Hand-over after the visit to a cleaning contractor

The customer cleans warehouses, stations and shopping centres. It runs its own fleet, employs its own mechanics and pays for every repair. Night staff are hard to find, so it wants an autonomous scrubber-dryer that repeats a taught route alone. A person must also be able to stand on it and drive, to teach routes and to finish awkward corners. It would take 150 a year.

What it has to do:
- Scrub a track at least 700 mm wide and dry it in the same pass.
- Carry at least 90 l of clean water and hold as much dirty water.
- Work 6 h on a charge. The sites have 24 V chargers.
- Drive at 4 km/h or more, and climb short 10% ramps between areas with a 100 kg rider and full water.
- Turn round in a 3 m aisle.

Limits:
- At most 1.1 m wide and 1.8 m long, for doors and goods lifts.
- At most 1.5 m high, so that the rider sees over it.
- At most 420 kg without rider and water, for the lifts.
- Protection IP23. It lives on wet floors, with detergent, grit and the odd kerb.

Safety: the public walks around it. It must notice people, obstacles and stair edges, and stop if it touches something. The rider needs a stop button, and so does a person standing behind the machine.

Upkeep: staff rinse it and change brushes every day without tools. Mechanics change wear parts and batteries on site with hand tools and a small hoist. Parts that get knocked should give way or be cheap to replace.

Price: a middle-class machine. Purchase cost matters, but a night's downtime annoys them more. Processes and suppliers are open.

# The design

**Loads from the brief**

I budget 375 kg for the machine, plus a 100 kg rider and 100 kg of water: 575 kg. I allow for half of that on the front, 2.8 kN, and for 70% on the rear when the rider stands behind its axle, about 2 kN a wheel.

**1. Two small discs side by side**

One 700 mm disc scrubs the width, but it is 294 mm longer than a 406 mm disc. The machine would grow from 1,635 to 1,929 mm, past the 1.8 m limit. Two 406 mm discs at 410 mm centres scrub 816 mm. The price is a 4 mm gap in the middle, which the bristles must close as they splay.

The deck floats on the floor by its own weight, about 42 kg. Per brush that is 206 N × 0.4 friction × 0.16 m = 13 N·m, against 17 N·m rated. The deck rocks ±3.1° so that both brushes bear alike.

**2. One wheel drives and steers**

Two driven rear wheels with a front castor also turn tightly. They need two wheel drives with brakes, and the castor kicks the nose sideways when it flips, which hurts a taught route. I take one 230 mm front drive wheel, steered ±80°, 770 mm ahead of the rear axle.

- Speed: 115 rpm × 0.72 m = 5 km/h.
- Ramp: 575 × 9.81 × (0.10 + 0.02 rolling) = 677 N, or 78 N·m at the wheel. The drive gives 110 N·m peak but 38 rated, so ramps must be short.
- Level floor: 113 N rolling and some 70 N of brush and squeegee drag make 21 N·m.
- Steering on the spot: 2.8 kN × 0.7 × 80 mm/4 = 39 N·m. A 15 N·m gearmotor through 20:100 teeth gives about 70.
- Kingpin: 2 kN of grip at the floor, 291 mm below its shoulder, bends the 35 mm C45 pin to 138 MPa. Two 6207 bearings carry it. The pin's 1 mm fillet about doubles that stress, so its fatigue life must be worked out before release.

The hand wheel turns a sensor with friction and end stops, and the motor steers in every mode. A shaft from wheel to fork would have to cross the tank.

**3. A squeegee that trails and breaks away**

The curved beam is 978 mm wide over its rubber, 81 mm more than the brushes on each side. It swings ±30° about an upright pin ahead of the rear axle. Two hand knobs hold it in open slots, so a snag pulls it free. Castors set how far the blades bend.

Deck and squeegee each hang on parallel arms of the same geometry, with the same type of self-locking actuator. The deck's 412 N at 200 mm, over an 85 mm crank lever, needs 970 N; the actuator gives 1,500. Its pin runs in a slot, so it only lifts and never presses. Raised, the bristles stand 50 mm up. The deck can drop 82 mm, which leaves 32 mm for wear and dips.

**4. Tanks that are also the body**

At 150 a year, moulds for injection moulding don't pay back, and sheet-metal tanks would need long welds and dent. Rotomoulded polyethylene gives hollow bodies and double skins from cheap moulds. It asks for round corners, even walls, and slots where screws far apart meet moulded-in inserts, because it shrinks.

The solution tank has 6 mm walls and wraps round the batteries. The recovery tank sits on top. A clogged hose puts the fan's full 160 mbar on it, 1.6 kN on every 0.1 m², so its wall is 10 mm and five beads stiffen the floor.

**5. Getting at the batteries**

Lead batteries of about 35 Wh/kg would weigh some 240 kg for this energy and bring the machine to 530 kg. Two lithium iron phosphate blocks weigh 85 kg. They hold 2 × 12.8 V × 330 Ah = 8.4 kWh, or 6 h at an average of 55 A.

A side door would cut away one wing of the solution tank. Instead the drained recovery tank tips forward 62°, past its balance, once the camera pod is folded and two knobs are loose. Hoses and wiring part by themselves at a dock on the electronics box, so the machine can't run while the bay is open, though the batteries stay live. A spanner dropped across bare posts would short them, so insulating caps cover all four. A stay must still lock the tipped tank, which only its weight holds: pushed back by 13°, it falls shut. Where the stay can bear on two soft mouldings, and where it stows, has to be worked out.

**6. Seeing and stopping**

Two laser scanners sit low at the front corners. A 3D camera, three ultrasonic sensors, two drop-off sensors and three contact edges on the nose add to them. Stop buttons sit beside the hand wheel and on the back panel. A two-channel safety controller drops two contactors in series and the drives' torque-off inputs, and the spring brake closes.

**7. A platform that senses its rider**

A 9.5 mm aluminium plate lies inside the step's moulding. Springs lift it when empty. Under a rider it moves a switch, then rests on two steel bars of the chassis.

**Making**
- Tanks, nose, lid, platform and corner guards: rotomoulded, openings cut afterwards.
- Chassis, arms, beam, console frame and boxes: laser-cut, bent and welded; mostly S235, stainless 304 at the squeegee beam.
- Brush deck: A356 sand casting, milled only at its screw and gearbox seats and the pivot's ends.
- Pins, housings and hubs: turned or sawn from bar. Steering gears: hobbed.
- Column cowl: printed. Blades, skirts and gaskets: cut from sheet.
- Bought: wheel drive, gearmotors, actuators, fan, pump, valve, batteries, drives, sensors, brushes, castors, hand wheel.

**Cables and hoses**
- The fork's cables end in a 500 mm rolling loop; full lock takes 390.
- Everything in the nose meets the frame at two plugs.
- The fan's damp air leaves under the step plate, far from the charge socket.

**Assembly**
1. Weld and coat the chassis; fit rear wheels, steering head and fork.
2. Fit pump and deck arms, then the solution tank, then the deck.
3. Hang the squeegee's arm, fit the platform, then the beam.
4. Fit the electronics box, batteries and hatch.
5. Pin on the recovery tank, then the lid with its console.
6. Wire the nose on a bench and fit it last.

For daily care, brushes pull off their magnets, and basket and float pull off under the lid.

**Check against the brief**
- Scrubbed width 700 mm: met, 816 mm over the brushes, but missed in tight curves and, on taught routes, in the metre before them, or up to 4.2 m with worn bristles, where they must lift; the 4 mm middle strip is to be tested.
- Drying in one pass: to be tested on the straight, missed in tight curves. Below about 1.7 m radius the blades no longer span the track, so the controller shuts the water. On a taught route it does so early and also lifts the brushes, which stay wet, 1 m before the curve, as the blades trail the brushes' front edge by that much. The actuator first takes up 16 mm of slack at 7 mm/s, which is 2.3 s, or 3.2 m at 5 km/h, so valve and actuator get their orders 4.2 m before the curve. That holds for new bristles: as they wear, the deck sinks and the slack shrinks to nothing, so worn brushes lift up to 3.2 m sooner. What drips from the raised brushes is to be tested. A rider, whose turns the controller can't foresee, must lift them at the screen before turning, or the floor stays wet. Curves stay open: a wider or closer beam must be worked out, or the buyer asked whether routes can avoid them.
- 90 l clean and dirty: to be tested; I estimate 100 l each. At the pump's full 3 l/min that lasts 33 min.
- 6 h: to be tested, and only with new batteries. At the loads above, brushes, fan, wheel drive and control draw 23 + 24 + 12 + 6 = 65 A, or 5.1 h. With brushes, fan and wheel drive at full load, 330 Ah/81 A with control gives only 4.1 h. So the controller holds the average at 55 A by slowing brushes and fan, and 330 Ah/55 A gives 6 h with nothing in reserve; aged batteries will fall short; the bay is full, so blocks that hold more in the same size must be found, or the buyer asked how long aged ones must run. At the loads above, brushes and fan then get 55 − 12 − 6 = 37 A instead of 47, and whether they still clean and dry must be tested.
- 24 V charging: to be tested. The batteries charge at 29.2 V, so the sites' chargers must offer a lithium setting.
- 4 km/h: met, 5 km/h.
- 10% ramp with a 100 kg rider: torque met for short climbs, 78 of 110 N·m, but the maker must say how long the motor bears twice its rating; brake to be tested. Wet grip isn't shown: 677 N on the 1.7 kN that a rider at the rear leaves in front needs 0.4, and more on the slope. If tests give less, the tyre must change or weight move forward.
- 3 m aisle: met, with the squeegee lifted. The front corner sweeps √(374² + 1,190²) = 1.25 m, a 2.5 m circle.
- Width 1.1 m: met, 978 mm running straight and about 1,000 mm with the squeegee swung aside.
- Length 1.8 m: met, 1,635 mm, or about 1,660 mm with a contact edge at the rear. Height 1.5 m: met, about 1,360 mm at the hand wheel.
- 420 kg: met, 375 kg.
- IP23: to be tested, and so is polyethylene under load in detergent, which can crack it.
- Repeating a taught route alone: to be tested; computer and sensors are fitted, but the model holds no software.
- People, obstacles and stair edges: sensors fitted at the front; stopping distances to be tested. The drop-off sensors see the floor only about 0.4 m ahead of the drive wheel, or 0.3 s at 5 km/h, too little to stop in. The machine must slow down near stairs, or the camera must find them sooner. Nothing looks backward, so the drive refuses reverse unless the platform's switch senses a rider. A taught route therefore has no reversing, and a machine that is boxed in waits for help. Touch: missed behind the nose, which alone has contact edges. Edges must also line the sides, the rear and the front of the beam's ends, all inside the wall rollers' reach, or each wall would stop the machine. How the floating deck and the breakaway beam carry them, and how their leads part with the beam, has to be worked out. Two stop buttons: met.
- Daily care without tools: basket, float and brushes need none. Sliding a brush out is to be tested: a new one is 84 mm tall in the middle and the skirt's edge rises to 76 mm, so the rubber must fold.
- Blades, skirts and batteries with hand tools: met, but for the batteries the tank must be drained first and each 42.5 kg block needs the hoist. Safe work behind the tipped tank: missed until a stay locks it.
- Knocks: the beam breaks away and the corner guards pull off; kerb strikes to be tested.
- Price: not costed; suppliers' quotes must settle it before release.
- Own weak spots: the recovery tank's corners under full vacuum, and the drives' heat, which leaves through a steel wall 8 mm behind the batteries. Both need tests.

**Open points**

The model that follows doesn't have these changes yet.
- Before release: touch sensing all round, the tank's stay and, unless the buyer accepts less, a beam that dries tight curves and batteries that hold more.

design.py (build123d, millimetres) builds the pieces and their assembly, and ends with product, the parts list, where each made piece names the folder of its shop programs. Its other words: bodies: what moves as one, the first standing still; joins: how the copies of a body hold; joints: a tree, each at 0 in the pose drawn; holds_by: the pair that keeps a setting, or hand, or load; flexible: thin and springy; stops: copies that meet at the end of a range; loops: pins that close a linkage; couples: gears, screws, belts and cables; followers: pushed along until they touch; rolls: how it runs on the floor; springs: their two ends; cables: drawn only; order: each copy with the way it comes from, and how far; show: about six seconds of the product at work; along: threaded on before the wire is fixed; carries: the load of its use; yearly: how many are made in a year; spec: the ratings, loads, sizes and flows of such a product; drives: what moves each axis. Part 1 of 7:

FILE: design.py
"""Autonomous stand-on scrubber-dryer: two disc brushes, a steered front drive wheel and a trailing squeegee.

x is the machine's left, y its rear, z up; the origin lies on the floor under the rear axle.
 Tanks, nose, lid, platform and chassis plates are built in this frame."""

import math
from functools import cache

from build123d import *


# ================================================================ sizes
T12, T10, T6, T5, T3, T2, T1 = 12.7, 9.53, 6.35, 4.76, 3.04, 2.28, 1.52  # stock plate and sheet
PITCH = {3: 0.5, 4: 0.7, 5: 0.8, 6: 1, 8: 1.25, 10: 1.5, 12: 1.75}  # ISO coarse threads
CLEAR = {3: 3.4, 4: 4.5, 5: 5.5, 6: 6.6, 8: 9, 10: 11}  # ISO 273 clearance holes
INSERTS = {5: (8, 13, 11), 6: (10, 16, 13), 8: (12, 21, 17)}  # brass inserts with a closed, domed end: diameter, length, thread's depth
STOUT_INSERTS = {6: (20, 11, 9.5), 10: (20, 26, 21)}  # the recovery tank's, whose thick wall wants a wider body to lie on
BUILD_UP, STOUT_BUILD_UP, BOSS_ROOT = 0.4, 0.5, 1.6  # how much thicker a tank's wall melts onto an insert, and how far it fills the corner
INSERT_PLAY, TANK_PLAY = 1.5, 3  # each way, in the slots that meet moulded-in inserts, and in those under the solution tank
CLINCH, CLINCH_SHANK = {4: (5.4, 7.9, 2), 5: (6.4, 8.7, 2), 6: (8.8, 11, 4)}, 2.2  # clinch nuts: hole, head, height
SMALL_KEY, BIG_KEY = (5, 16, 2.3), (6, 25, 2.8)  # DIN 6885: width, length, depth in the hub
SENSOR_POCKET, HUB_POCKET = (6.1, 3), (10.1, 3)  # for glued magnets: diameter, depth
SIDES = (1, -1)  # left, right
UP, DOWN, LEFT, RIGHT, FRONT, REAR = (0, 0, 1), (0, 0, -1), (1, 0, 0), (-1, 0, 0), (0, -1, 0), (0, 1, 0)
FAR = 2000  # past the whole machine
TANK_WALL, VACUUM_WALL, COVER_WALL, PLATFORM_WALL = 6, 10, 5, 8  # the recovery tank's wall bears the fan's full 160 mbar when the hose clogs

# Chassis
CHASSIS_Z, CHASSIS_HALF, CHASSIS_REAR = 310, 300, -62
CHASSIS_TOP = CHASSIS_Z + T6
CHASSIS_PLAN = [(195, -1003, 50), (270, -865, 100), (CHASSIS_HALF, -560, 100), (CHASSIS_HALF, CHASSIS_REAR, 5)]
RAIL_X, RAIL_FRONT, RAIL_DEPTH = 117, -905, 62
WALL_Y, WALL_BOTTOM = -150, 200  # rear face of the cross wall
CHEEK_X, STAY_X = CHASSIS_HALF - 8 - T6, 225
STEP_TOP, STEP_REAR = 241, 230  # the plate under the platform
STEP_Z = STEP_TOP - T6
TANK_SCREWS = [(s * x, y) for s in SIDES for x, y in ((165, -765), (255, -560), (255, -270))]
NOSE_SCREWS = [(s * 48, -980) for s in SIDES]  # driven from above, in the solution tank's tunnel
BRACKET_SCREW, BRACKET_ROOT, BRACKET_WIDTH = (372, 59), 230, 32  # driven from behind, into the ends of the nose's arms
LOOM_XY, LOOM_D, LOOM_Z = (-68, -104), 56, 274  # the harness passes down here, then forward
SUCTION_XY, EXHAUST_XY, HOSE_SLOT = (-172, -79), (-172, -125), 60  # both hoses pass down in one slot
OUTLET_XY, OUTLET_TURN, WATER_X, WATER_Z, WATER_HOLE = (-250, -125), 55, 62, 276, 30

# Rear wheels
REAR_D, REAR_WIDTH, REAR_X, RIM_D = 210, 70, 325, 146  # REAR_X: the inner bearing's shoulder
AXLE_Z = REAR_D / 2
AXLE_D, AXLE_START, AXLE_THREAD, HUB_LENGTH = 31.75, 215, 20, 60
BIG_BEARING, SMALL_BEARING = (25, 33.6, 52, 15), (15, 20.4, 32, 9)  # 6205 and 6002: bore, inner ring, outside, width
SEAT_FIT, SHAFT_FIT = 0.02, 0.02  # bearing seats N7 and g6, at the middle of their tolerance

# Steering and traction
STEER_Y, DRIVE_D, DRIVE_WIDTH = -770, 230, 80
DRIVE_Z = DRIVE_D / 2
FORK_X, FORK_Z, FORK_HALF = -62, 245, 80  # inner face of the leg, underside of the crown, half its width
TRACTION_D, TRACTION_PCD, TRACTION_END = 100, 130, -146
MODULE, GEAR_TEETH, PINION_TEETH, BACKLASH = 2, 100, 20, 0.4
PINION_Y = STEER_Y - MODULE * (GEAR_TEETH + PINION_TEETH) / 2
GEAR_Z, GEAR_SEAT, GEAR_PCD, KINGPIN_FLANGE, KINGPIN_PILOT, KINGPIN_TOP = 268, 44, 62, 82.55, 20, 382
PINION_Z, PINION_FACE, PINION_BORE = 266, 20, 14
HEAD_D, HEAD_FLANGE, HEAD_LIP, HEAD_PCD, HEAD_BOTTOM, HEAD_TOP = 90, 127, 12, 110, 291, 410
SENSOR_PCD, SENSOR_THREAD = 81, 8
HEAD_BEARING, HEAD_BEARINGS = (35, 47, 72, 17), (HEAD_BOTTOM, 368)  # 6207
SPACER_D, CAP_PCD, CAP_THREAD, CAP_TOP, MAGNET_TOP = 44.45, 22, 10, 391, 402
STEER_MOTOR_D, STEER_MOTOR_LENGTH, STEER_MOTOR_PCD, STEER_MOTOR_PILOT = 80, 200, 62, 40
STEER_RANGE = 80
SHIELD_HALF, SHIELD_Y, SHIELD_Z, SHIELD_SCREWS = 66, (-938, -852), 259.8, [(s * 82, -895) for s in SIDES]  # over the pinion's nip

# The lift linkage, the same for deck and squeegee; measured from its upper fixed pivot
LINK, LINK_PITCH, LINK_WIDTH, BUSH_D = 200, 60, 32, 12
LUG_X, LUG_TOP, TOWER_FOOT, LINK_GAP = 33.5, 40, -87.5, 1.5
LINK_X = LUG_X + T12 + LINK_GAP
TUBE_Y, TUBE_D, TUBE_WALL = 75, 22.225, 3
CRANK_PIN, ANCHOR_PIN, EYE, PIN_D, PIN_HEAD = (60, -72), (220, -15), 20, 10, 15.875
FORK_GAP = EYE / 2 + 0.5
ACTUATOR_LENGTH = math.dist(CRANK_PIN, ANCHOR_PIN)
ACTUATOR_SHUT, ACTUATOR_STROKE = 164, 45  # between pins at the upper end switch, and on to the lower
FLOAT = 32  # the slot in the crank; on a level floor the pin stands 16 along it at the deck and 19 at the squeegee
DECK_LIFT, SQUEEGEE_LIFT = (0, -600, CHASSIS_Z - LUG_TOP), (0, 10, 182)
LIFT_RANGE = (-24.3, 3.9)  # from end switch to end switch: 32 lower than new bristles need, and up until the towers are 10 short of the plate above

# Brush deck
BRUSH_D, BRUSH_X, BRUSH_Z, DECK_R = 406, 205, 50, 222
DECK_Y, DECK_TOP, DECK_WALL, DECK_PAD = DECK_LIFT[1] + LINK, 172.5, 10, 2  # DECK_TOP: the gearboxes' seats, which stand on pads
DECK_SKIN, DECK_SHOULDER, DECK_WAIST, DECK_DRAFT = DECK_TOP - DECK_PAD, 25, 50, 1.5
DECK_Z = DECK_SKIN - DECK_WALL  # the deck scrubs by its own weight, some 42 kg
RIM_Z, SKIRT_Z, SKIRT_T, SKIRT_ARC, SKIRT_BAND, SKIRT_SCREW_Z = 116, (62, 148), 3, 274, 25, 135
BRUSH_MOTOR_PCD, BRUSH_PILOT, BRUSH_SHAFT, BRUSH_HEX = 104, 50, 20, 63.5
SPOT_FACE_D, SPOT_FACE_Z = 16, DECK_Z + 1.5  # seats for the heads of the gearboxes' screws, under the deck
BRUSH_HUB_Z, BRUSH_HUB_LENGTH, BRUSH_HUB_RECESS, MAGNET_PCD, MAGNETS = 108, 44, 11, 46, 6
NOZZLE_XY, VALVE_Y, SEAT_PAD = (94, DECK_Y), DECK_Y + 75, 130

# Squeegee
SWING_Y, SWING_RANGE, SWING_PIN, SWING_BUSH, SWING_D, SWING_TOP = -100, 30, 30, 34, 46, 321
SWING_Z, SWING_HALF = SQUEEGEE_LIFT[2] + LUG_TOP, 55  # the arm hangs on its upper bush, and has 1.1 to spare under the lower one
SWING_BODY, SWING_HEAD, SWING_THREAD, RIB_DEPTH, STOP_REACH = 50.8, 44.45, 25, 45, 150
ARC_Y, FRONT_R, REAR_R = -218, 588, 633  # the arcs' centre, and the front faces of the two walls
BLADE_ARC, BEAM_ARC = 99.6, 94.2  # only the rubber reaches out past the wall rollers
BLADE_Z, BLADE_FREE, FRONT_BLADE_T, REAR_BLADE_T, WATER_NOTCH = 40, 24, 3, 4, 12  # some 50 N lay both blades over, half of the squeegee's weight
WALL_Z, YOKE_HEIGHT = BLADE_Z + BLADE_FREE, 32
ROLL_GAP, ROLL_PIN, ROLL_BUSH, ROLL_HEAD, ROLL_D, ROLL_LENGTH, ROLL_SLOT = 2.5, 20, 23, 28.575, 38.1, 58, 16
ROLL_COLLAR, ROLL_FLANGE, ROLL_FLOAT = 3, 1.5, 0.6  # the end float lies between the pin's own collar and its end, whatever the yoke's thickness
ROLL_JOURNAL = ROLL_LENGTH + 2 * ROLL_FLANGE + ROLL_FLOAT
CARRIER_Z = SQUEEGEE_LIFT[2] + TOWER_FOOT - ROLL_GAP - T6
ROLL_RISE, YOKE_Y = math.sqrt(ROLL_D ** 2 - ROLL_SLOT ** 2) / 2, SQUEEGEE_LIFT[1] + LINK + 6  # the housing lies in a slot of the carrier
ROLL_Z, ROLL_Y = CARRIER_Z + T6 + ROLL_RISE, YOKE_Y + T12 + ROLL_COLLAR + ROLL_FLOAT / 2 + ROLL_FLANGE
ROLL_RANGE = round(math.degrees(math.asin(ROLL_RISE / math.hypot(LUG_X + T12, ROLL_RISE - ROLL_GAP)) - math.atan2(ROLL_RISE - ROLL_GAP, LUG_X + T12)), 2)  # until the carrier meets a tower's foot
DECK_YOKE = Pos(Vector(DECK_LIFT) - Vector(SQUEEGEE_LIFT))  # the deck rocks on the same yoke and pin, so that both brushes bear alike
ROLL_BOSS, ROLL_PAD = (20, 2), (38, 60, 70)  # on the deck: the boss's half width and the stock on its ends, and the pads under the towers
BEAM_Z = CARRIER_Z - T3
BLADE_SCREW_Z, REAR_WALL_TOP, REAR_BAND_TOP, REAR_BLADE_TOP = 73, 102, 100, 118
BLADE_SCREWS = [-45 + 18 * k for k in range(6)]  # degrees from the middle
END_ANGLE, END_MIDDLE = BEAM_ARC / 2 - 0.6, (FRONT_R + T3 + REAR_R) / 2  # where a plate and a rubber flap shut each end of the channel
PORT_Y, PORT_D, PORT_Z, PORT_WAY = ARC_Y + (FRONT_R + REAR_R) / 2 + 1, 38.1, 146, (-0.6, -0.8, 0)
KNOB_XY, CARRIER_HALF = (95, 385), 120
CASTOR_XY, CASTOR_D, CASTOR_TRAIL, CASTOR_HEIGHT, CASTOR_STEM = (140, 272), 50, 18, 67, 40
BLADE_BITE, CASTOR_LUG = 5, (56, 132)  # how far the castors are set above the blades' edges (their nuts give 0 to 16); the lug's reach and underside
ROLLER_D, ROLLER_WIDTH, ROLLER_XY, ROLLER_POST, POST_D = 80, 24, (432, 160), 8, 20.637

# Solution tank
BODY_PLAN = [(0, -1046, 1500), (228, -1028, 80), (305, -870, 400), (338, -540, 2000), (348, 400)]
BODY_LEVELS = [(250, 14), (560, 1), (800, 0)]
SEAM_FRONT, SEAM_REAR, SEAM, SEAM_Y = 658, 752, 4, (-890, -330)
BODY_SIDE = [(-1200, CHASSIS_TOP), (-15, CHASSIS_TOP, 50), (168, 715, 50), (-20, SEAM_REAR, 200), (SEAM_Y[1], SEAM_REAR, 600), (SEAM_Y[0], SEAM_FRONT, 200), (-1004, SEAM_FRONT, 50), (-1200, 350)]  # the ears are round about the pivots
BAY_HALF, BAY_FRONT, TUNNEL_HALF, TUNNEL_TOP = 205, -718, 66, 455
BAY_PLAN = [(BAY_HALF, BAY_FRONT, 20), (BAY_HALF, -40, 120), (270, 120, 120), (275, 500)]
BAY_DRAFT = math.tan(math.radians(1))  # it widens downward, so that the tank leaves its core
TUNNEL = [(-1200, 200, 20), (-600, 200, 20), (-600, TUNNEL_TOP, 20), (-835, TUNNEL_TOP, 30), (-835, 900, 20), (-1200, 900, 20)]
LUG_INNER, LUG_OUTER, LUG_GAP, HINGE_YZ, SLEEVE_D, SLEEVE_END, SLEEVE_MITRE = 118, 198, 6, (-975, 608), 32, 246, 26
TANK_RANGE = 62.4  # past its balance at 49, the tank lies on the sloping fronts of the ears
PIVOT_HOLE, PIVOT_HEAD, SLEEVE_SEAT = 12.2, 19, 23.8  # for ISO 7379 shoulder screws 12 x 30
EAR = Plane((SLEEVE_END, *HINGE_YZ), x_dir=REAR, z_dir=LEFT).rotated((0, 0, -SLEEVE_MITRE))
EAR_POCKET = [(-36, -32, 26), (28, -32, 26), (28, 200, 26), (-36, 200, 26)]
LUG_NOTCH = [(-1200, 542, 20), (-920, 542, 45), (-920, 900, 20), (-1200, 900, 20)]
TAIL = Plane((0, -20, SEAM_REAR), x_dir=LEFT, z_dir=(0, 37, 188))  # the top slopes away behind the recovery tank
FILLER = Plane(TAIL * Pos(290, 66))
BALANCE_YZ, BARB_D, PAD_XY = (-830, 348), 16, (265, -190)

# Recovery tank
TANK_PLAN = [(0, -1118, 900), (186, -1094, 70), (308, -905, 400), (329, -690, 1200), (312, 200)]
TANK_LEVELS = [(550, 12), (860, 0), (1260, 26)]
BEAD_PLAN, BEAD_DEPTH, BEAD_TAPER = [(270, -30, 26), (270, 30, 26)], 40, 14  # ribs across the floor bear the vacuum; water runs round their ends
FLOOR_SLOPE = math.degrees(math.atan2(SEAM_REAR - SEAM_FRONT, SEAM_Y[1] - SEAM_Y[0]))
BEADS = [Pos(0, SEAM_Y[0], SEAM_FRONT + SEAM) * Rot(X=FLOOR_SLOPE) * Pos(Y=95 + 130 * k) for k in range(4)] + [Pos(0, -275, SEAM_REAR + SEAM)]
TANK_KNEE, TANK_PEAK = (-20, 842), (-138, 1196)
TANK_SIDE = [(-1200, SEAM_FRONT + SEAM), (SEAM_Y[0], SEAM_FRONT + SEAM, 200), (SEAM_Y[1], SEAM_REAR + SEAM, 600), (-66, SEAM_REAR + SEAM, 30), (*TANK_KNEE, 120), (*TANK_PEAK, 60), (-560, 1188, 700), (-945, 1008, 160), (-1200, 998)]
FLANK = Plane((336, -600, 860), x_dir=(-0.02, 1, 0), z_dir=(1, 0.02, 0.02))
FLANK_PANEL = [(-150, -260, 60), (-25, 110, 110), (700, 250, 60), (700, -260, 60)]
FLANK_ROOM = Plane((345, -600, 675), x_dir=(0.04, 1, 0), z_dir=(1, -0.04, 0)), [(-135, 0, 60), (-110, 190, 60), (170, 190, 60), (170, 0, 60)]  # in the nose's wings
SHOULDER, SHOULDER_CROWN = [(-1250, 745), (-1085, 892, 500), (-670, 1166, 700), (100, 1212)], 850
HUMP = Plane((0, -1100, 870)).rotated((-20, 0, 0))
HUMP_PLAN = [(0, -2, 300), (168, 24, 110), (226, 240, 600), (232, 1400)]
TROUGH_FRONT, TROUGH_KNEE, LID_GAP, SEAL_HEIGHT = (-1100, 945), (-520, 1140), 6, 8
TROUGH = [TROUGH_FRONT, (*TROUGH_KNEE, 300), (200, TROUGH_KNEE[1]), (200, 1500), (TROUGH_FRONT[0], 1500)]
TROUGH_SLOPE = math.degrees(math.atan2(TROUGH_KNEE[1] - TROUGH_FRONT[1], TROUGH_KNEE[0] - TROUGH_FRONT[0]))
TROUGH_FLOOR = Plane((0, *TROUGH_FRONT)).rotated((TROUGH_SLOPE, 0, 0))
MANHOLE, MANHOLE_SIZE = TROUGH_FLOOR * Pos(Y=345), (200, 270, 55)  # basket, filter and float lie right under it
LID_STOP, LID_LOCK, LOCK_SLEEVE = TROUGH_FLOOR * Pos(Y=170), TROUGH_FLOOR * Pos(Y=235), (30, 3, 64)  # under the drain hose; the sleeve's diameter and ends
CAM_REACH, CAM_Z, CAM_T, CAM_SQUARE, LOCK_RANGE = 42, -VACUUM_WALL - 2.5, 3, 8, 90  # it reaches 17 under the manhole's rim, and so takes any shrinkage of lid and tank
WELL_HALF, WELL_FRONT, WELL_Z, FAN_Y = 98, -570, 975, -420
WELL = [(WELL_FRONT, WELL_Z, 25), (-215, WELL_Z, 30), (-180, 600, 25), (100, 600, 25), (100, 1400, 25), (WELL_FRONT - (1400 - WELL_Z) * math.tan(math.radians(TROUGH_SLOPE)), 1400, 25)]
CHASE, CHASE_FRONT = [(-208, 600, 25), (-208, 860, 25), (-40, 998, 25), (-40, 600, 25)], -158  # suction and exhaust hose leave the duct here, beside the electronics box
INLET, INLET_D, INLET_REACH = Plane((-48, WELL_FRONT, WELL_Z), x_dir=RIGHT, z_dir=TROUGH_FLOOR.y_dir) * Pos(Y=78), 38, 28  # in the well's front wall
BASKET_D, BASKET_LENGTH = 84, 150
INTAKE, INTAKE_D, INTAKE_WALL, INTAKE_ENDS = Pos(0, FAN_Y, WELL_Z - 35) * Rot(Z=8), 40, 2.4, (25, 245)  # a pipe leads from the fan to the float
INTAKE_LEAD = (4, 1.2)  # length and depth of the taper that leads into the float's O-ring (ISO 3601-2)
CAGE_D, CAGE_REACH, SOCKET_D, SOCKET_DEPTH = 50, 295, 48, 22
O_RING, O_RING_GROOVE, O_RING_BACK = 2.5, (3.2, 2.1), 8  # cord, the groove's width and depth, and how far it lies behind the mouth of a push-on socket
CAGE_LENGTH, BALL_D, SEAT_D, SEAT_DEPTH = 112, 38, 30, 19  # at about 100 l the ball floats into the air stream and shuts the fan's intake
CAGE_SLOTS = (-72, -27)  # the air passes above the ball, which lies in a still cup until water lifts it
BALL_Z = BALL_D / 2 - CAGE_LENGTH
BALL_RISE = -BALL_Z - SEAT_DEPTH - math.sqrt(BALL_D ** 2 - SEAT_D ** 2) / 2
FAN_GASKET, FAN_SEAT = 4, 3.2  # the gasket is squeezed down to the intake elbow's neck
FAN_SCREWS = [(x, y) for x in (-48, 48) for y in (-72, 72)]
TANK_GROOVE = [(-1250, 560, 40), (-1052, 560, 40), (-1062, 850, 300), (-1010, 975, 100), (-930, 1060, 40), (-1250, 1200, 40)]
TANK_LUG = [(-1034, 562, 34), (-935, 562, 45), (-935, 760, 22), (-1040, 760, 22)]
SUMP_Y, DRAIN_Z, DRAIN_D = -965, 612, 34
SUMP = [(SUMP_Y, 566, 22), (-885, 566, 40), (-840, 760, 22), (SUMP_Y, 760, 22)]
GRIP, GRIP_FLOOR = [(-266, 1054, 12), (-135, 1056, 12), (-151, 1102, 12), (-266, 1100, 12)], 268
CATCH_X, CATCH_FOOT, CATCH_WIDTH, CATCH_V, CATCH_PLAY = 250, 32, 24, 80, 0.5  # at CATCH_V the tank moves along its own back
KNOB_STUD, KNOB_POINT, KNOB_SEAT, KNOB_FREE = 12, 2.5, 4, 3  # the M6 knobs; the pod's has a cone point, its seat, and the turns that free it
BACK_SLOPE = math.degrees(math.atan2(TANK_KNEE[0] - TANK_PEAK[0], TANK_PEAK[1] - TANK_KNEE[1]))
BACK = Plane((0, *TANK_KNEE), x_dir=RIGHT, z_dir=(0, math.cos(math.radians(BACK_SLOPE)), math.sin(math.radians(BACK_SLOPE))))
BACK_FOOT, CHARGE_XZ, CHARGE_D, REAR_STOP_UV = -28, (-50, 822), 32, (-62, 200)
BACK_WAIST = (112, 105)
BACK_HALF, BACK_SCREWS = 150, [(x, v) for x in (-132, 132) for v in (136, 232)]
HOSE_D, HOSE_PITCH, HOSE_RANGE = 38, 10, 75
HOSE_PATH = [(SUMP_Y - 31, DRAIN_Z), (-1092, DRAIN_Z, 66), (-1094, 868, 300), (-1022, 1032, 170), (-790, 1183, 500), (-618, 1229.4)]
CUFF_D, CUFF_GRIP, CUFF_MOUTH = 50, 30, 26  # how far a cuff reaches over its hose, and beyond it

# Lid and console
LID_PLAN = [(0, -1002, 250), (112, -976, 55), (152, -760, 800), (152, 100)]
LID_LEVELS = [(900, 0), (1080, 2), (1300, 14)]
LID_REAR, LID_TOP, LID_Z = -100, 1224, TROUGH_KNEE[1] + LID_GAP
LID_DOME, LID_CROWN = [(-1100, 958), (-800, 1188, 620), (-470, 1240, 900), (0, 1266)], 420  # along its middle, and its radius across
LID_SIDE = [(-1100, 1400), (LID_REAR, 1400), (LID_REAR, LID_Z, 16), (TROUGH_KNEE[0] - 1, LID_Z, 306), (TROUGH_FRONT[0] - 2, TROUGH_FRONT[1] + 5.66)]
LID_GROOVE = [(-1100, 975, 40), (-985, 1022, 200), (-775, 1150, 200), (-530, 1216, 60), (-490, 1275, 40), (-700, 1500, 40), (-1100, 1500, 40)]
COLUMN = Plane((0, -362, 1256)).rotated((-16, 0, 0))
PEDESTAL = [(62, -88, 24), (62, 76, 24)]
COLUMN_D, COLUMN_SPIGOT, COLUMN_FLANGE, COLUMN_PCD, COLUMN_Z, COLUMN_BEARINGS = 42, 48, 69.85, 60, (-42, 44), (-26, 35)
COLUMN_PLATE = [(39, -64, 6), (39, 54, 6)]
CONSOLE_X, CONSOLE_FRONT, CONSOLE_Z = 115, -450, 1168  # two bars and two ribs tie the column plate to the hinge plate
CONSOLE_FOOT, FOOT_GAP = (-420, -320), 1.5  # under a rider's weight the bars stand on the tank
FRONT_RIB, REAR_RIB = (-53, 52, -67, -96), (53.5, 44, -35, -56)  # rear face, half width at the shoulder, shoulder and lower edge, all on the column's plane
COLUMN_LIP, COLUMN_COLLAR, COLUMN_THREAD, WHEEL_KEY_Z = 5, 19.05, 12, 67
INPUT_D, INPUT_LENGTH, INPUT_BORE, INPUT_KEY_Z, INPUT_SCREWS, WHEEL_RANGE = 70, 40, 14, -56, [(-20, 0), (20, 0)], 2 * STEER_RANGE  # the steering input unit
HUB_D, HUB_LIP, HUB_PCD, HUB_SEAT = 30, 6, 54, 76
COWL_PLAN, COWL_HEIGHT, COWL_SCREWS = [(41, -62, 14), (41, 56, 14)], 55, [(0, -48), (0, 45)]
COWL_GASKET, COWL_Z, COWL_SEAT = 4, 3.4, 7
WHEEL_Z, WHEEL_GRIP, WHEEL_HUB, WHEEL_BOSS = 69, 25, (59, 80), 84
WHEEL_RIM = [(0, -82, 160), (114, -106, 50), (154, 50, 110), (68, 140, 100)]
SPOKES, SPOKE_ROOT, SPOKE_TIP = [(143, 16), (-143, 16), (0, 140)], (22, 9), (13, 8)  # where they meet the rim; half their width and height
SCREEN_Y, SCREEN, SCREEN_CUT = -192, (204, 122), (166, 104, 6)  # 7 inch
SCREEN_SCREWS = [(s * 94, SCREEN_Y + v) for s in SIDES for v in (-50, 50)]
STOP_XY, KEY_XY, HORN_XY, SWITCH_HOLE = (98, -285), (-98, -295), (-98, -355), 22.5
STOP_GUARD, STOP_HEAD = (60, 24), (34, 31)  # diameter and height
LID_ACCESS = (Plane((0, -292, LID_Z), x_dir=LEFT, z_dir=DOWN), 252, 348, 6)
HINGE_X, HINGE_Y, HINGE_Z, HINGE_WIDTH, HINGE_SCREWS, HINGE_REACH, LID_RANGE = 75, LID_REAR + 12, 1152, 70, (-22, 22), 28, 80

# Nose
NOSE_PLAN = [(0, -1203, 1380), (335, -1150, 165), (404, -780, 2700), (404, -400)]
NOSE_TAPER = [(262, -60), (470, 440), (470, 900)]
CHIN = [(0, -200), (420, -200), (1450, 488), (1450, 900), (0, 900)]  # turned about the origin
LEGS, LEGS_Y = [(0, -150), (316, -150), (588, 290), (0, 290)], -480
WING_PLAN = [(0, -1226), (326, -1156, 160), (362, -860, 600), (384, -300)]  # it runs out in the nose's corner
LEDGE, LEDGE_SECTION = Plane((0, -1130, 0), x_dir=LEFT, z_dir=(0, -1, -0.055)), [(150, 576), (480, 345), (480, 1000), (150, 1000)]
LEDGE_R, CHIN_Z = 50, 114
NOSE_SIDE = [(-1300, 474), (-975, 538, 90), (-897, 662, 60), (-615, 760, 35), (-536, 750, 28), (-680, 436, 16), (-482, 426, 35), (-470, 305, 35), (-570, 278, 110), (-722, 32, 30), (-1300, 32)]
NOSE_SHELF = [(-1200, CHASSIS_Z), (-722, CHASSIS_Z, 40), (-480, 130, 40), (0, 130), (0, 900), (-1200, 900)]
NOSE_ARCH, WHEEL_WELL = [(92, 174, 50), (165, 100, 20), (150, -100, 30)], [(165, -945, 100), (215, -500), (215, 0)]
NOTCH_Z, NOSE_GAP = 420, 4.5
NOTCH = [(-170, -1250, 12), (-76, -1250, 12), (-76, -1142, 14), (52, -1136, 16), (66, -980, 12), (-220, -980, 12), (-220, -1120, 16), (-170, -1130, 14)]
POCKET = Plane((229, -887, CHIN_Z), x_dir=(0.75, 0.66, 0), z_dir=(0.66, -0.75, -0.14))  # the floor of the corner pocket
POCKET_WAY, POCKET_SECTION = Plane((0, -1047, 0), x_dir=LEFT, z_dir=(0, -1, 0.12)), [(158, 234), (480, 342), (480, 0), (216, 0)]  # it opens forward, and so leaves the mould
POCKET_REAR = [(-1400, 0), (-884, 0), (-784, 400), (-1400, 400)]
SCANNER_BAY = [(400, -1300, 12), (400, -975, 12), (236, -790, 14)]  # each leg stands beside its scanner
GUARD_GAP, GUARD_WALL, GUARD_STUDS, STUD_D, STUD_HOLE = 3, 4, [(-50, 100), (40, 100)], 6, 14  # its studs push into grommets
GUARD_OUTLINE = [(-168, 132), (-56, 3), (200, 3), (200, 166), (-168, 166)]  # on the pocket's floor
GUARD_SIDE, GUARD_PLAN = [(-30, -50), (-30, 6), (72, 54), (110, 62), (230, 34), (230, -50)], [(-220, -50), (-220, 10), (-58, 68), (220, 36), (220, -50)]  # its facets
WINDOW, SCOOP = (64, 26, 4), (92, 52, 20)  # width, height and corner radius of the sensors' openings
SCOOP_XZ, SCOOP_SPLAY, SCOOP_RAMP, LAMP_Z = (95, 227), 20, 11, 236
CHIN_SLOPE = math.atan2(CHIN[2][1] - CHIN[1][1], CHIN[2][0] - CHIN[1][0])
SCANNER_XY, SCANNER_TURN, SCANNER, SCANNER_RAKE = (217, -873), 41, (100, 64, 68), 22  # its housing leans, its beam runs level
SCANNER_SCREWS, SCANNER_PORT = [(-15, 12), (35, 12)], (10, 12)
DISPLAY, DISPLAY_DROP, OPTICS, OPTICS_DROP = (70, 20), 19, (84, 20), 50
EDGE_Z, EDGE_HIGH, EDGE_DEEP, EDGE_RAIL, EDGE_LENGTH = 378, 30, 22, 42, 470
POD_X, POD_Y, POD_Z, POD_DEPTH, STALK = (-232, -16), -1180, (580, 672), 68, (-162, -86)
POD_MIDDLE = (POD_X[0] + POD_X[1]) / 2
POD_SCREWS, POD_FOOT, POD_FOOT_HALF, POD_EAR_TOP = [(POD_MIDDLE, y) for y in (-1132, -1088)], (-1148, -1072), 38, 464
POD_PIVOT, POD_LOCK, POD_RANGE = (POD_Y + 18, NOTCH_Z + 19), (-1112, 450), 94.5  # the pod folds forward, out of the recovery tank's way
POD_LUG_X, STALK_Z = POD_FOOT_HALF - T5 - 0.25 - T10, POD_PIVOT[1] - 4
CAMERA_SCREWS, CAMERA_PLUG, PANE, PANE_PITCH, PANE_Z = (-86, -58, 58, 86), 40, (55, 54), 60, 620
VISOR_RISE, VISOR_SCREW = 18, (POD_Y + POD_DEPTH - 12, POD_Z[1] + 8)

# Platform
PLATFORM_TOP, PLATFORM_ROOF, PLATFORM_PIVOT = 290, 256, (-240, 272)
PLATFORM_PLAN, PLATFORM_LEVELS = [(384, -400), (384, 322, 160)], [(150, 0), (240, 3), (330, 16)]
PLATFORM_SIDE = [(-338, 308, 20), (-165, 312, 25), (-135, PLATFORM_TOP, 25), (400, PLATFORM_TOP), (400, 188), (125, 190, 30), (80, 222, 60), (-85, 222, 60), (-135, 194, 30), (-220, 196, 40), (-338, 268, 20)]
ARM_X, ARM_PLAY, PLATFORM_FRONT, BOSS_D = 334, 2, -35, 25.4
TREADS = [(s * 275, y, 130) for s in SIDES for y in (0, 50, 100, 150)] + [(0, y, 360) for y in (100, 150, 200, 250)]  # x, y, length
TREAD_Y, TREAD_WINDOW, UP_STOP = 120, (560, 264, 60), 35  # a plate lies inside the moulding, under its treads
TREAD_Z, TREAD_SCREWS = STEP_Z + UP_STOP, [(s * 240, y) for s in SIDES for y in (50, 150)]
TREAD_FLOOR = TREAD_Z + T10 + PLATFORM_WALL
BUFFER, BUFFERS, SPRINGS = 25, [(s * 258, 160) for s in SIDES], [(s * 258, 205) for s in SIDES]
SPRING_D, SPRING_WIRE, SPRING_COILS, SPRING_FREE, SPRING_FITTED = 17, 2, 7, 42, TREAD_Z - STEP_TOP  # they lift the empty platform; 13 kg presses it down
PLATFORM_RANGE, PLATFORM_STOP_Y = 0.65, (10, 215)  # the buffers cushion the last 0.9; then two steel bars bear the rider, with 1.2 left in the presence switch
PRESENCE_XY, PEDAL_XY, PEDAL = (258, 95), (-90, 30), (120, 84)
PEDAL_SCREWS = [(PEDAL_XY[0] + u, PEDAL_XY[1]) for u in (-52, 52)]

# Battery and electronics
BATTERY, BATTERY_X, BATTERY_Y, BATTERY_POST = (190, 535, 325), 99.5, -429, (50, 200)
BATTERY_STOP, BATTERY_PLAY = (100, 25), 0.8
BATTERY_TOP = CHASSIS_TOP + BATTERY[2]
CLAMP_TOP, ROD_LENGTH, ROD_Z = BATTERY_TOP + T6, 360, 299.5
TIE_RODS, CLAMP_HALF, CLAMP_Y = [(0, -560), (0, -340)], 75, (-585, -315)
CAN, CAN_SCREWS, STRAINER_SCREWS = (120, 190, 64), [(-42, 105), (42, -105)], [(-14, 42), (14, 42)]
BOX_X, BOX_Y, BOX_REAR, BOX_TOP, BOX_LIP, BOX_FOOT = (-138, 200), -153, -62, 742, 20, (26, 70)
BOX_FEET = [(x + s * (T2 + BOX_FOOT[0] / 2), -110) for s, x in zip(SIDES, BOX_X)]
BOX_SCREWS = [(x, y + s * 22) for x, y in BOX_FEET for s in SIDES]
ROOF = Plane((0, BOX_REAR, BOX_TOP)).rotated((-3, 0, 0))  # sheds what drips from the fan's duct over the hatch
ROOF_FRONT, ROOF_EAR, ROOF_REAR = -94, -202, 17  # the batteries lift out past its front edge
DRIP_HALF, DRIP_ENDS, DRIP_SCREWS = 120, (-153, -72), [(s * 70, -80) for s in SIDES]  # a screwed-on plate carries the roof on under the duct
DOCK_GAP, DOCK_GASKET = 10, (50, 36, 14)  # hoses and wiring part here as the tank tips; the gaskets' outside, bore and free height
DOCK, DOCK_PLAN = ROOF.offset(T2 + DOCK_GAP), [(-202, -90, 25), (72, -90, 15), (72, 24), (-98, 24), (-98, 16, 2), (-202, 16, 20)]  # the back panel's foot lies over the roof
STUBS, STUB_LENGTH, STUB_WALL = [(-176, -12), (-165, -64)], 38, 1.5  # suction and exhaust
TANK_SOCKET, TANK_SOCKET_D = ROOF * Pos(32, -40), 50
TANK_PLUG, PLUG_CONE = (44, T2 + DOCK_GAP / 2, T2 + 60), (16, 13, 5)  # the plug's diameter and ends; the cone that guides it
WAY_PITCH, TANK_LEADS = 11, (4, 6, 4, 8, 9, 8, 5, 5, 4)  # the nine cables that it parts
HATCH_GASKET, HATCH_Y = 3, BOX_REAR + 2.5
HATCH_X, HATCH_Z = ((low + BOX_LIP / 2, (low + high) / 2, high - BOX_LIP / 2) for low, high in (BOX_X, (CHASSIS_TOP, BOX_TOP)))
HATCH_SCREWS = [(x, z) for x in HATCH_X for z in HATCH_Z if (x, z) != (HATCH_X[1], HATCH_Z[1])]
TOP_ROW = 694
MODULES = {  # x, z, width, height, depth, sockets
    "Traction drive": (95, 394, 140, 110, 44, 10), "Cleaning drive": (95, 506, 140, 110, 44, 12), "Computer": (95, 613, 130, 100, 44, 6),
    "Precharge": (-82, 352, 44, 24, 26, 2), "Steering fuse": (-11, 352, 44, 24, 26, 2), "Steering drive": (-52, 396, 100, 60, 35, 5), "Safety controller": (-52, 461, 100, 66, 44, 15),
    "Main fuse": (-52, 613, 100, 47, 30, 7), "Contactor-1": (-70, 700, 64, 40, 44, 3), "Contactor-2": (-70, 658, 64, 40, 44, 3), "Isolator": (105, TOP_ROW, 116, 44, 44, 2)}
SOCKET_PITCH, BATTERY_PORTS, LOOM_PORT, KNOB_PORT, PORT_HOLE = 19, [(130, TOP_ROW), (80, TOP_ROW)], (0, TOP_ROW), (143, TOP_ROW), 40
BOARD, BOARD_XZ, BOARD_T, BOARD_HOLES, STANDOFF = (130, 90), (-52, 543), 1.6, [(x, y) for x in (-60, 60) for y in (-40, 40)], 10
BOARD_PLUGS = [(-45 + 18 * k, 36) for k in range(6)] + [(-42 + 21 * k, -36) for k in range(5)]


# ================================================================ modelling helpers
def both_sides(half):
    """The corners (x, v, radius) of the left half, followed by their mirror images."""
    return [*half, *((-c[0], *c[1:]) for c in reversed(half) if c[0])]


def mirrored(shape):
    """The shape and its image on the other side of the machine."""
    return [shape, shape.mirror(Plane.YZ)]


def pair(inner, thickness=T6):
    """The places of two upright plates, left and right, whose inner faces lie so far from the middle."""
    return [Pos(X=inner), Pos(X=-inner - thickness)]


def circle_of(diameter, count=4, start=45, about=(0, 0)):
    """Points spread evenly on a pitch circle."""
    turns = [math.radians(start + 360 * k / count) for k in range(count)]
    return [(about[0] + diameter / 2 * math.cos(a), about[1] + diameter / 2 * math.sin(a)) for a in turns]


def facing(point, way):
    """A place at the point, with its z axis along way."""
    return Plane(point, x_dir=(0, 1, 0) if abs(Vector(way).normalized().X) > 0.99 else Vector(way).cross(Vector(LEFT)).cross(Vector(way)), z_dir=way).location


def way_of(place):
    """The z axis of a place."""
    return Plane(place).z_dir


def line_through(corners, grow=0, closed=True):
    """A wire through corners (u, v) or (u, v, radius), with all its sides moved outward by grow."""
    points = [Vector(c[0], c[1]) for c in corners]
    sense = math.copysign(1, sum(a.cross(b).Z for a, b in zip(points, points[1:] + points[:1])))
    bends = []
    for k, (point, corner) in enumerate(zip(points, corners)):
        come, go = (point - points[k - 1]).normalized(), (points[(k + 1) % len(points)] - point).normalized()
        turn = math.atan2(come.cross(go).Z, come.dot(go))
        point += Vector(come.Y + go.Y, -come.X - go.X) * (sense * grow / (1 + come.dot(go)))
        radius = corner[2] + grow * math.copysign(1, turn * sense) if len(corner) > 2 and corner[2] else 0
        back = radius * abs(math.tan(turn / 2))
        bends.append((point - come * back, point + (go - come).normalized() * radius * (1 / math.cos(turn / 2) - 1), point + go * back))
    edges = []
    for (start, middle, end), after in zip(bends, bends[1:] + bends[:closed]):
        if (end - start).length > 1e-6:
            edges.append(Edge.make_three_point_arc(start, middle, end))
        if (after[0] - end).length > 1e-6:
            edges.append(Edge.make_line(end, after[0]))
    return Wire(edges)


def outline(corners, plane=Plane.XY, grow=0):
    """The face inside those corners, on a plane."""
    return plane * Face(line_through(corners, grow))


def prism(corners, plane, start=-FAR, end=FAR, grow=0, edge=0):
    """The outline drawn from start to end along the plane's normal, both rims rounded by edge; all of it grown by grow."""
    with BuildPart() as block:
        extrude(outline(corners, plane.offset(start - grow), grow), end - start + 2 * grow, dir=plane.z_dir)
        if edge:
            rims = block.edges().group_by(Axis(plane.origin, plane.z_dir))
            fillet(rims[0] + rims[-1], edge + grow)
    return block.part


def hull(plan, levels, grow=0):
    """A half plan, mirrored and lofted through levels (z, inset)."""
    with BuildPart() as lofted:
        loft([outline(both_sides(plan), Plane.XY.offset(z), grow - inset) for z, inset in levels])
    return lofted.part


def revolved(corners, grow=0):
    """The outline (radius, z) turned about the z axis."""
    with BuildPart() as round_body:
        with BuildSketch(Plane.XZ):
            add(outline(corners, grow=grow))
            if grow:
                split(bisect_by=Plane.YZ)
        revolve(axis=Axis.Z)
    return round_body.part


def vault(path, crown, grow=0, half_width=400, height=300):
    """What lies above a surface that runs along path (y, z, radius) and is arched across by the radius crown."""
    ahead = Vector(0, path[1][0] - path[0][0], path[1][1] - path[0][1])
    drop = crown - math.sqrt((crown - grow) ** 2 - half_width ** 2)
    with BuildPart() as above:
        with BuildSketch(Plane((0, *path[0][:2]), x_dir=RIGHT, z_dir=ahead)):
            with BuildLine():
                ThreePointArc((-half_width, -drop), (0, -grow), (half_width, -drop))
                Polyline((half_width, -drop), (half_width, height), (-half_width, height), (-half_width, -drop))
            make_face()
        sweep(path=Plane.YZ * line_through(path, closed=False))
    return above.part


@cache
def is_crease(edge, face, other):
    """Whether the two faces meet at an angle along the edge."""
    return any(face.normal_at(point).get_angle(other.normal_at(point)) > 3 for point in (edge @ 0.2, edge @ 0.8))


def creases(builder, within=lambda point: True):
    """The edges of the part in hand at which two faces meet at an angle."""
    sides = {}
    for face in builder.faces():
        for edge in face.edges():
            sides.setdefault(edge, []).append(face)
    return [edge for edge, faces in sides.items() if len(faces) == 2 and is_crease(edge, *faces) and within(edge @ 0.5)]


def rounding(radius, wall, least=3.2):
    """The radius of a rotomoulding's outside edge, as it is so far inside the wall; the melt leaves no corner sharp."""
    return max(radius - wall, least)


def folded(path, thickness, radius=None):
    """The section of a sheet bent along path (u, v), its metal lying to the left of the way."""
    points, radius = [Vector(*p) for p in path], radius or thickness
    ways = [(b - a).normalized() for a, b in zip(points, points[1:])]
    near, far = [], []
    for point, come, go in zip(points, ways[:1] + ways, ways + ways[-1:]):
        turn, across = come.cross(go).Z, Vector(-come.Y - go.Y, come.X + go.X) * (thickness / (1 + come.dot(go)))
        near.append((point.X, point.Y, radius + thickness * (turn > 0) if abs(turn) > 1e-9 else 0))
        far.append(((point + across).X, (point + across).Y, radius + thickness * (turn < 0) if abs(turn) > 1e-9 else 0))
    return near + far[::-1]


def band(radius, thickness, z0, z1, arc, middle=90):
    """A strip rolled about the z axis, arc degrees long, with its middle in that direction."""
    with BuildPart() as rolled:
        with BuildSketch(Plane.XZ.rotated((0, 0, middle - arc / 2))):
            with Locations((radius, z0)):
                Rectangle(thickness, z1 - z0, align=Align.MIN)
        revolve(axis=Axis.Z, revolution_arc=arc)
    return rolled.part


def disc(diameter, z0, z1, at=(0, 0), mode=Mode.ADD):
    """Adds an upright cylinder to the part in hand."""
    add(Solid.make_cylinder(diameter / 2, z1 - z0, Plane((*at, z0))), mode=mode)


def block(x, y, z, radius=0, mode=Mode.ADD):
    """Adds a box between the pairs x, y and z to the part in hand, its upright edges rounded."""
    add(prism([(x[0], y[0], radius), (x[1], y[0], radius), (x[1], y[1], radius), (x[0], y[1], radius)], Plane.XY, *z), mode=mode)


def holes(points, diameter, plane=Plane.XY, start=-FAR, end=FAR):
    """Cuts round holes, square to the plane, in the part in hand."""
    add([Solid.make_cylinder(diameter / 2, end - start, Plane(plane.from_local_coords((*p, start)), x_dir=plane.x_dir, z_dir=plane.z_dir)) for p in points], mode=Mode.SUBTRACT)


def slots(points, width, play, plane=Plane.XY, depth=FAR):
    """Cuts slots that point at the middle of their pattern, so that screws find the inserts of a moulding however it shrinks or warms."""
    middle = sum((Vector(p) for p in points), Vector()) / len(points)
    with BuildSketch(plane) as pattern:
        for u, v in points:
            with Locations((u, v)):
                SlotCenterToCenter(2 * play, width, rotation=math.degrees(math.atan2(v - middle.Y, u - middle.X)))
    extrude(pattern.sketch, depth, both=True, mode=Mode.SUBTRACT)


def bores(table, depth=12):
    """Cuts the holes of a table (place, diameter) through one wall of the part in hand."""
    add([place * Solid.make_cylinder(d / 2, depth + 10, Plane((0, 0, -depth))) for place, d in table], mode=Mode.SUBTRACT)


def windows(table, depth=12):
    """Cuts the openings of a table (plane, width, height, radius) through one wall of the part in hand."""
    add([prism(both_sides([(w / 2, -h / 2, r), (w / 2, h / 2, r)]), plane, -depth, 6) for plane, w, h, r in table], mode=Mode.SUBTRACT)


def insert_pin(size, over=0, series=INSERTS):
    """The room that an insert takes, and so much more outside the wall."""
    diameter, length, _ = series[size]
    return revolved([(0, -length), (diameter / 2, -length, diameter / 2 - 0.5), (diameter / 2, over), (0, over)])


def insert_dome(insert, wall, extra):
    """The wall as it melts over an insert: a dome, whose flank leans where the insert is short."""
    (diameter, length, _), foot = insert, -wall - BOSS_ROOT
    top, radius = -length - wall - extra, diameter / 2 + wall + extra - 0.5
    lean = math.asin(max(0, top + radius - foot + 1) / radius)
    shoulder = 0.5 + radius * (1 - math.sin(lean)) / math.cos(lean)
    rim = shoulder + (foot - top) * math.tan(lean)
    return revolved([(0, top), (shoulder, top, radius), (rim, foot), (rim + BOSS_ROOT + wall / 2, -wall / 2), (0, -wall / 2)])


def bosses(table, wall, extra=0, series=INSERTS):
    """Closes the wall of the part in hand over the moulded-in inserts of a table (place, size); a thick wall builds up so much extra on them."""
    add([place * Rot(Z=90) * insert_dome(series[size], wall, extra) for place, size in table])
    add([place * insert_pin(size, 1, series) for place, size in table], mode=Mode.SUBTRACT)

def tapped(places, size, depth):
    """Cuts blind tapped holes in the part in hand: the thread, and the drill's run-out and point under it."""
    core, floor = (size - PITCH[size]) / 2, -depth - 3 * PITCH[size]
    room = revolved([(0, 0), (size / 2, 0), (size / 2, -depth), (core, -depth), (core, floor), (0, floor - core * 0.6)])
    add([place * room for place in places], mode=Mode.SUBTRACT)


def keyseat(shaft, z, key):
    """Cuts a DIN 6885 seat, its middle at that height, in the +x side of the part in hand."""
    add(key_shape(key).moved(key_place(shaft, z, key)), mode=Mode.SUBTRACT)


def key_place(shaft, z, key):
    return Pos(shaft / 2 - 0.5 - key[0] / 2, 0, z)


def key_shape(sizes):
    """A square key with round ends, upright, its floor on the yz plane."""
    width, length, _ = sizes
    with BuildPart() as key:
        with BuildSketch(Plane.YZ):
            SlotOverall(length, width, rotation=90)
        extrude(amount=width)
    return key.part


def web(a, radius_a, b, radius_b):
    """The face between the common tangents of two circles."""
    way = (Vector(b) - Vector(a)).normalized()
    lean = math.degrees(math.acos((radius_a - radius_b) / math.dist(a, b)))
    touches = [Vector(p) + way.rotate(Axis.Z, s * lean) * r for p, r, s in ((a, radius_a, 1), (b, radius_b, 1), (b, radius_b, -1), (a, radius_a, -1))]
    return outline([(p.X, p.Y) for p in touches])


def stepped(steps, bore=(), lead=0.5):
    """The section (radius, z) of a turned piece from its steps (diameter, z from, z to) outside and inside, lowest first, with lead-in chamfers."""
    corners = [(d / 2, z) for d, *ends in steps for z in ends] + ([(d / 2, z) for d, *ends in bore for z in ends][::-1] or [(0, steps[-1][2]), (0, steps[0][1])])
    points, section = [Vector(*c) for c in corners], []
    for k, point in enumerate(points):
        come, go = point - points[k - 1], points[(k + 1) % len(points)] - point
        broken = point.X and come.cross(go).Z > 0 and min(come.length, go.length) > 2 * lead
        section += [point - come.normalized() * lead, point + go.normalized() * lead] if broken else [point]
    return [(p.X, p.Y) for p in section]


def gear_outline(teeth):
    """An involute spur wheel of 20 degrees, with a tooth on the x axis."""
    pitch = MODULE * teeth / 2
    base, root, tip = pitch * math.cos(math.radians(20)), pitch - 1.25 * MODULE, pitch + MODULE
    involute = lambda r: math.tan(math.acos(min(base / r, 1))) - math.acos(min(base / r, 1))
    half = lambda r: (math.pi * MODULE - BACKLASH) / (4 * pitch) + involute(pitch) - involute(r)
    at = lambda r, angle: Vector(r * math.cos(angle), r * math.sin(angle))
    low, edges = max(base, root), []
    for k in range(teeth):
        middle, after = 2 * math.pi * k / teeth, 2 * math.pi * (k + 1) / teeth
        rise, fall = ([at(r, middle + s * half(r)) for r in (low, (2 * low + tip) / 3, tip)] for s in (-1, 1))
        edges += [Edge.make_three_point_arc(*rise), Edge.make_line(rise[-1], fall[-1]), Edge.make_three_point_arc(*fall[::-1])]
        gap = [fall[0], *([at(root, middle + half(low)), at(root, after - half(low))] if low > root else []), at(low, after - half(low))]
        edges += [Edge.make_line(a, b) for a, b in zip(gap, gap[1:])]
    return Face(Wire(edges))


def corner_arc(plan, k):
    """The centre of the arc at the plan's corner k, and the direction from there to the arc's middle."""
    before, point, after = (Vector(*c[:2]) for c in (both_sides(plan)[k - 1], plan[k], plan[k + 1]))
    come, go = (point - before).normalized(), (after - point).normalized()
    out = (come - go).normalized()
    return point - out * (plan[k][2] / math.cos(math.radians(come.get_angle(go)) / 2)), out


def chin_plane(x, z):
    """The plane that touches the nose's sloping chin at that x and height."""
    radius = CHIN[1][0] + (z - CHIN[1][1]) / math.tan(CHIN_SLOPE)
    out = Vector(x, -math.sqrt(radius ** 2 - x ** 2)) / radius
    return Plane(out * radius + Vector(0, 0, z), x_dir=(-out.Y, out.X, 0), z_dir=out * math.sin(CHIN_SLOPE) - Vector(UP) * math.cos(CHIN_SLOPE))


def bay_wall(corner, along, z):
    """The left wall of the battery bay or the leg room, so far behind a corner of its plan and at that height; u runs forward."""
    start, end = (Vector(*c[:2]) for c in BAY_PLAN[corner:corner + 2])
    way = (end - start).normalized()
    out = Vector(-way.Y, way.X)
    return Plane(start + way * along + out * ((z - SEAM_REAR) * BAY_DRAFT) + Vector(0, 0, z), x_dir=-way, z_dir=out - Vector(0, 0, BAY_DRAFT))


def other_side(plane):
    """The plane's image on the right side, with its v axis still upward."""
    flip = lambda v: Vector(-v.X, v.Y, v.Z)
    return Plane(flip(plane.origin), x_dir=-flip(plane.x_dir), z_dir=flip(plane.z_dir))


# ================================================================ places that several pieces share
FRONT_CENTRE, _ = corner_arc(NOSE_PLAN, 0)
SIDE_CENTRE, SIDE_WAY = corner_arc(NOSE_PLAN, 2)
FRONT_EDGE = Pos(FRONT_CENTRE) * Pos(Z=EDGE_Z) * Rot(Z=180)
SIDE_EDGES = [Pos(s * SIDE_CENTRE.X, SIDE_CENTRE.Y, EDGE_Z) * Rot(Z=-s * math.degrees(math.atan2(SIDE_WAY.X, SIDE_WAY.Y))) for s in SIDES]
FRONT_RADIUS, SIDE_RADIUS = NOSE_PLAN[0][2], NOSE_PLAN[2][2]


def on_arc(radius, degrees, z=0):
    """A place on a circle about the z axis, so many degrees from +y, facing outward."""
    return Rot(Z=degrees) * facing((0, radius, z), REAR)


def rail_screws(radius, lift=0):
    """The three screw places along a contact edge's rail."""
    return [on_arc(radius + lift, math.degrees(along * EDGE_LENGTH / radius)) for along in (-0.4, 0, 0.4)]


def edge_screws(lift=0):
    """The screw places of all three rails on the nose."""
    return [FRONT_EDGE * p for p in rail_screws(FRONT_RADIUS, lift)] + [edge * p for edge in SIDE_EDGES for p in rail_screws(SIDE_RADIUS, lift)]


def rail_port(radius):
    """Where a contact edge's leads pass its rail."""
    return on_arc(radius, math.degrees(0.1 * EDGE_LENGTH / radius))


def edge_ports():
    return [FRONT_EDGE * rail_port(FRONT_RADIUS), *(edge * rail_port(SIDE_RADIUS) for edge in SIDE_EDGES)]


def sockets(name):
    """Where the sockets lie on a module's face, row by row from its lower edge."""
    _, _, width, height, _, count = MODULES[name]
    row = min(count, (width - 4) // SOCKET_PITCH)
    return [((k % row - (row - 1) / 2) * SOCKET_PITCH, 14 - height / 2 + k // row * SOCKET_PITCH) for k in range(count)]


def socket_way(k):
    """Where the k-th of nine cables meets the tank's socket or plug."""
    return (k % 3 - 1) * WAY_PITCH, (k // 3 - 1) * WAY_PITCH


WING_WAY = (Vector(*WING_PLAN[3]) - Vector(*WING_PLAN[2][:2])).normalized()
WING_WINDOW = Plane(Vector(*WING_PLAN[2][:2], 648) + WING_WAY * 162, x_dir=WING_WAY, z_dir=(WING_WAY.Y, -WING_WAY.X, 0))
SONARS = [Plane((0, FRONT_CENTRE.Y - FRONT_RADIUS, 430), x_dir=LEFT, z_dir=FRONT), WING_WINDOW, other_side(WING_WINDOW)]
CLIFF_SENSORS = [Plane(chin_plane(s * SCOOP_XZ[0], SCOOP_XZ[1]) * Rot(Z=s * SCOOP_SPLAY - 90)) for s in SIDES]  # u runs down the chin
LAMP = chin_plane(0, LAMP_Z)
POCKETS = [POCKET, other_side(POCKET)]
GUARD_PLACES = [plane * Pos(s * u, v) for s, plane in zip(SIDES, POCKETS) for u, v in GUARD_STUDS]
GUARD_INSERTS = [place * facing((0, 0, GUARD_GAP), DOWN) for place in GUARD_PLACES]
GUARD_HOLES = {s: [(facing((s * u, v, GUARD_GAP), DOWN), INSERTS[5][0]) for u, v in GUARD_STUDS] for s in SIDES}
SCANNERS = [Pos(s * SCANNER_XY[0], SCANNER_XY[1], CHIN_Z) * Rot(Z=s * SCANNER_TURN) for s in SIDES]
SCANNER_PLACES = [place * facing((s * u, v, 0), DOWN) for s, place in zip(SIDES, SCANNERS) for u, v in SCANNER_SCREWS]
SCANNER_PORTS = [place * facing((s * SCANNER_PORT[0], SCANNER_PORT[1], 0), DOWN) for s, place in zip(SIDES, SCANNERS)]
SEAT_FRONT = corner_arc(BODY_PLAN, 0)[0].Y - BODY_PLAN[0][2] - NOSE_GAP
NOSE_PORT, NOSE_PORT_D, NOSE_PLUG = facing((0, SEAT_FRONT, 372), REAR), 36, (3, 56)  # the harness plugs into the hollow nose; the plug's ends
PORT_SCREWS, PORT_LIFT = [(0, s * 32) for s in SIDES], 0.2  # the socket's flange bears on the hollow wall with its edges
PORT_INSERTS = [NOSE_PORT * Pos(p) for p in PORT_SCREWS]
HORN, HORN_D = facing((0, WHEEL_WELL[0][1], 222), REAR), 44  # it sounds out of the wheel well
NOSE_DRAINS = [facing((s * 240, -778, NOSE_SIDE[9][1]), DOWN) for s in SIDES]
ARM_RISE = Vector(0, *NOSE_SIDE[6][:2]) - Vector(0, *NOSE_SIDE[7][:2])
ARM_END = Plane((0, *NOSE_SIDE[7][:2]), x_dir=RIGHT, z_dir=(0, ARM_RISE.Z, -ARM_RISE.Y))
NOSE_FIXINGS = [*(Pos(*p, CHASSIS_Z) for p in NOSE_SCREWS), *(ARM_END * Pos(-s * BRACKET_SCREW[0], BRACKET_SCREW[1]) for s in SIDES)]
SHIN = Vector(0, *NOSE_SIDE[8][:2]) - Vector(0, *NOSE_SIDE[9][:2])
HAND_HOLE, HAND_HOLES = 90, [Plane(Vector(s * 268, *NOSE_SIDE[9][:2]) + SHIN * 0.4, x_dir=LEFT, z_dir=(0, SHIN.Z, -SHIN.Y)) for s in SIDES]  # to the plugs in its legs

NOSE_INSERTS = [Pos(*p, NOTCH_Z) for p in POD_SCREWS] + NOSE_FIXINGS
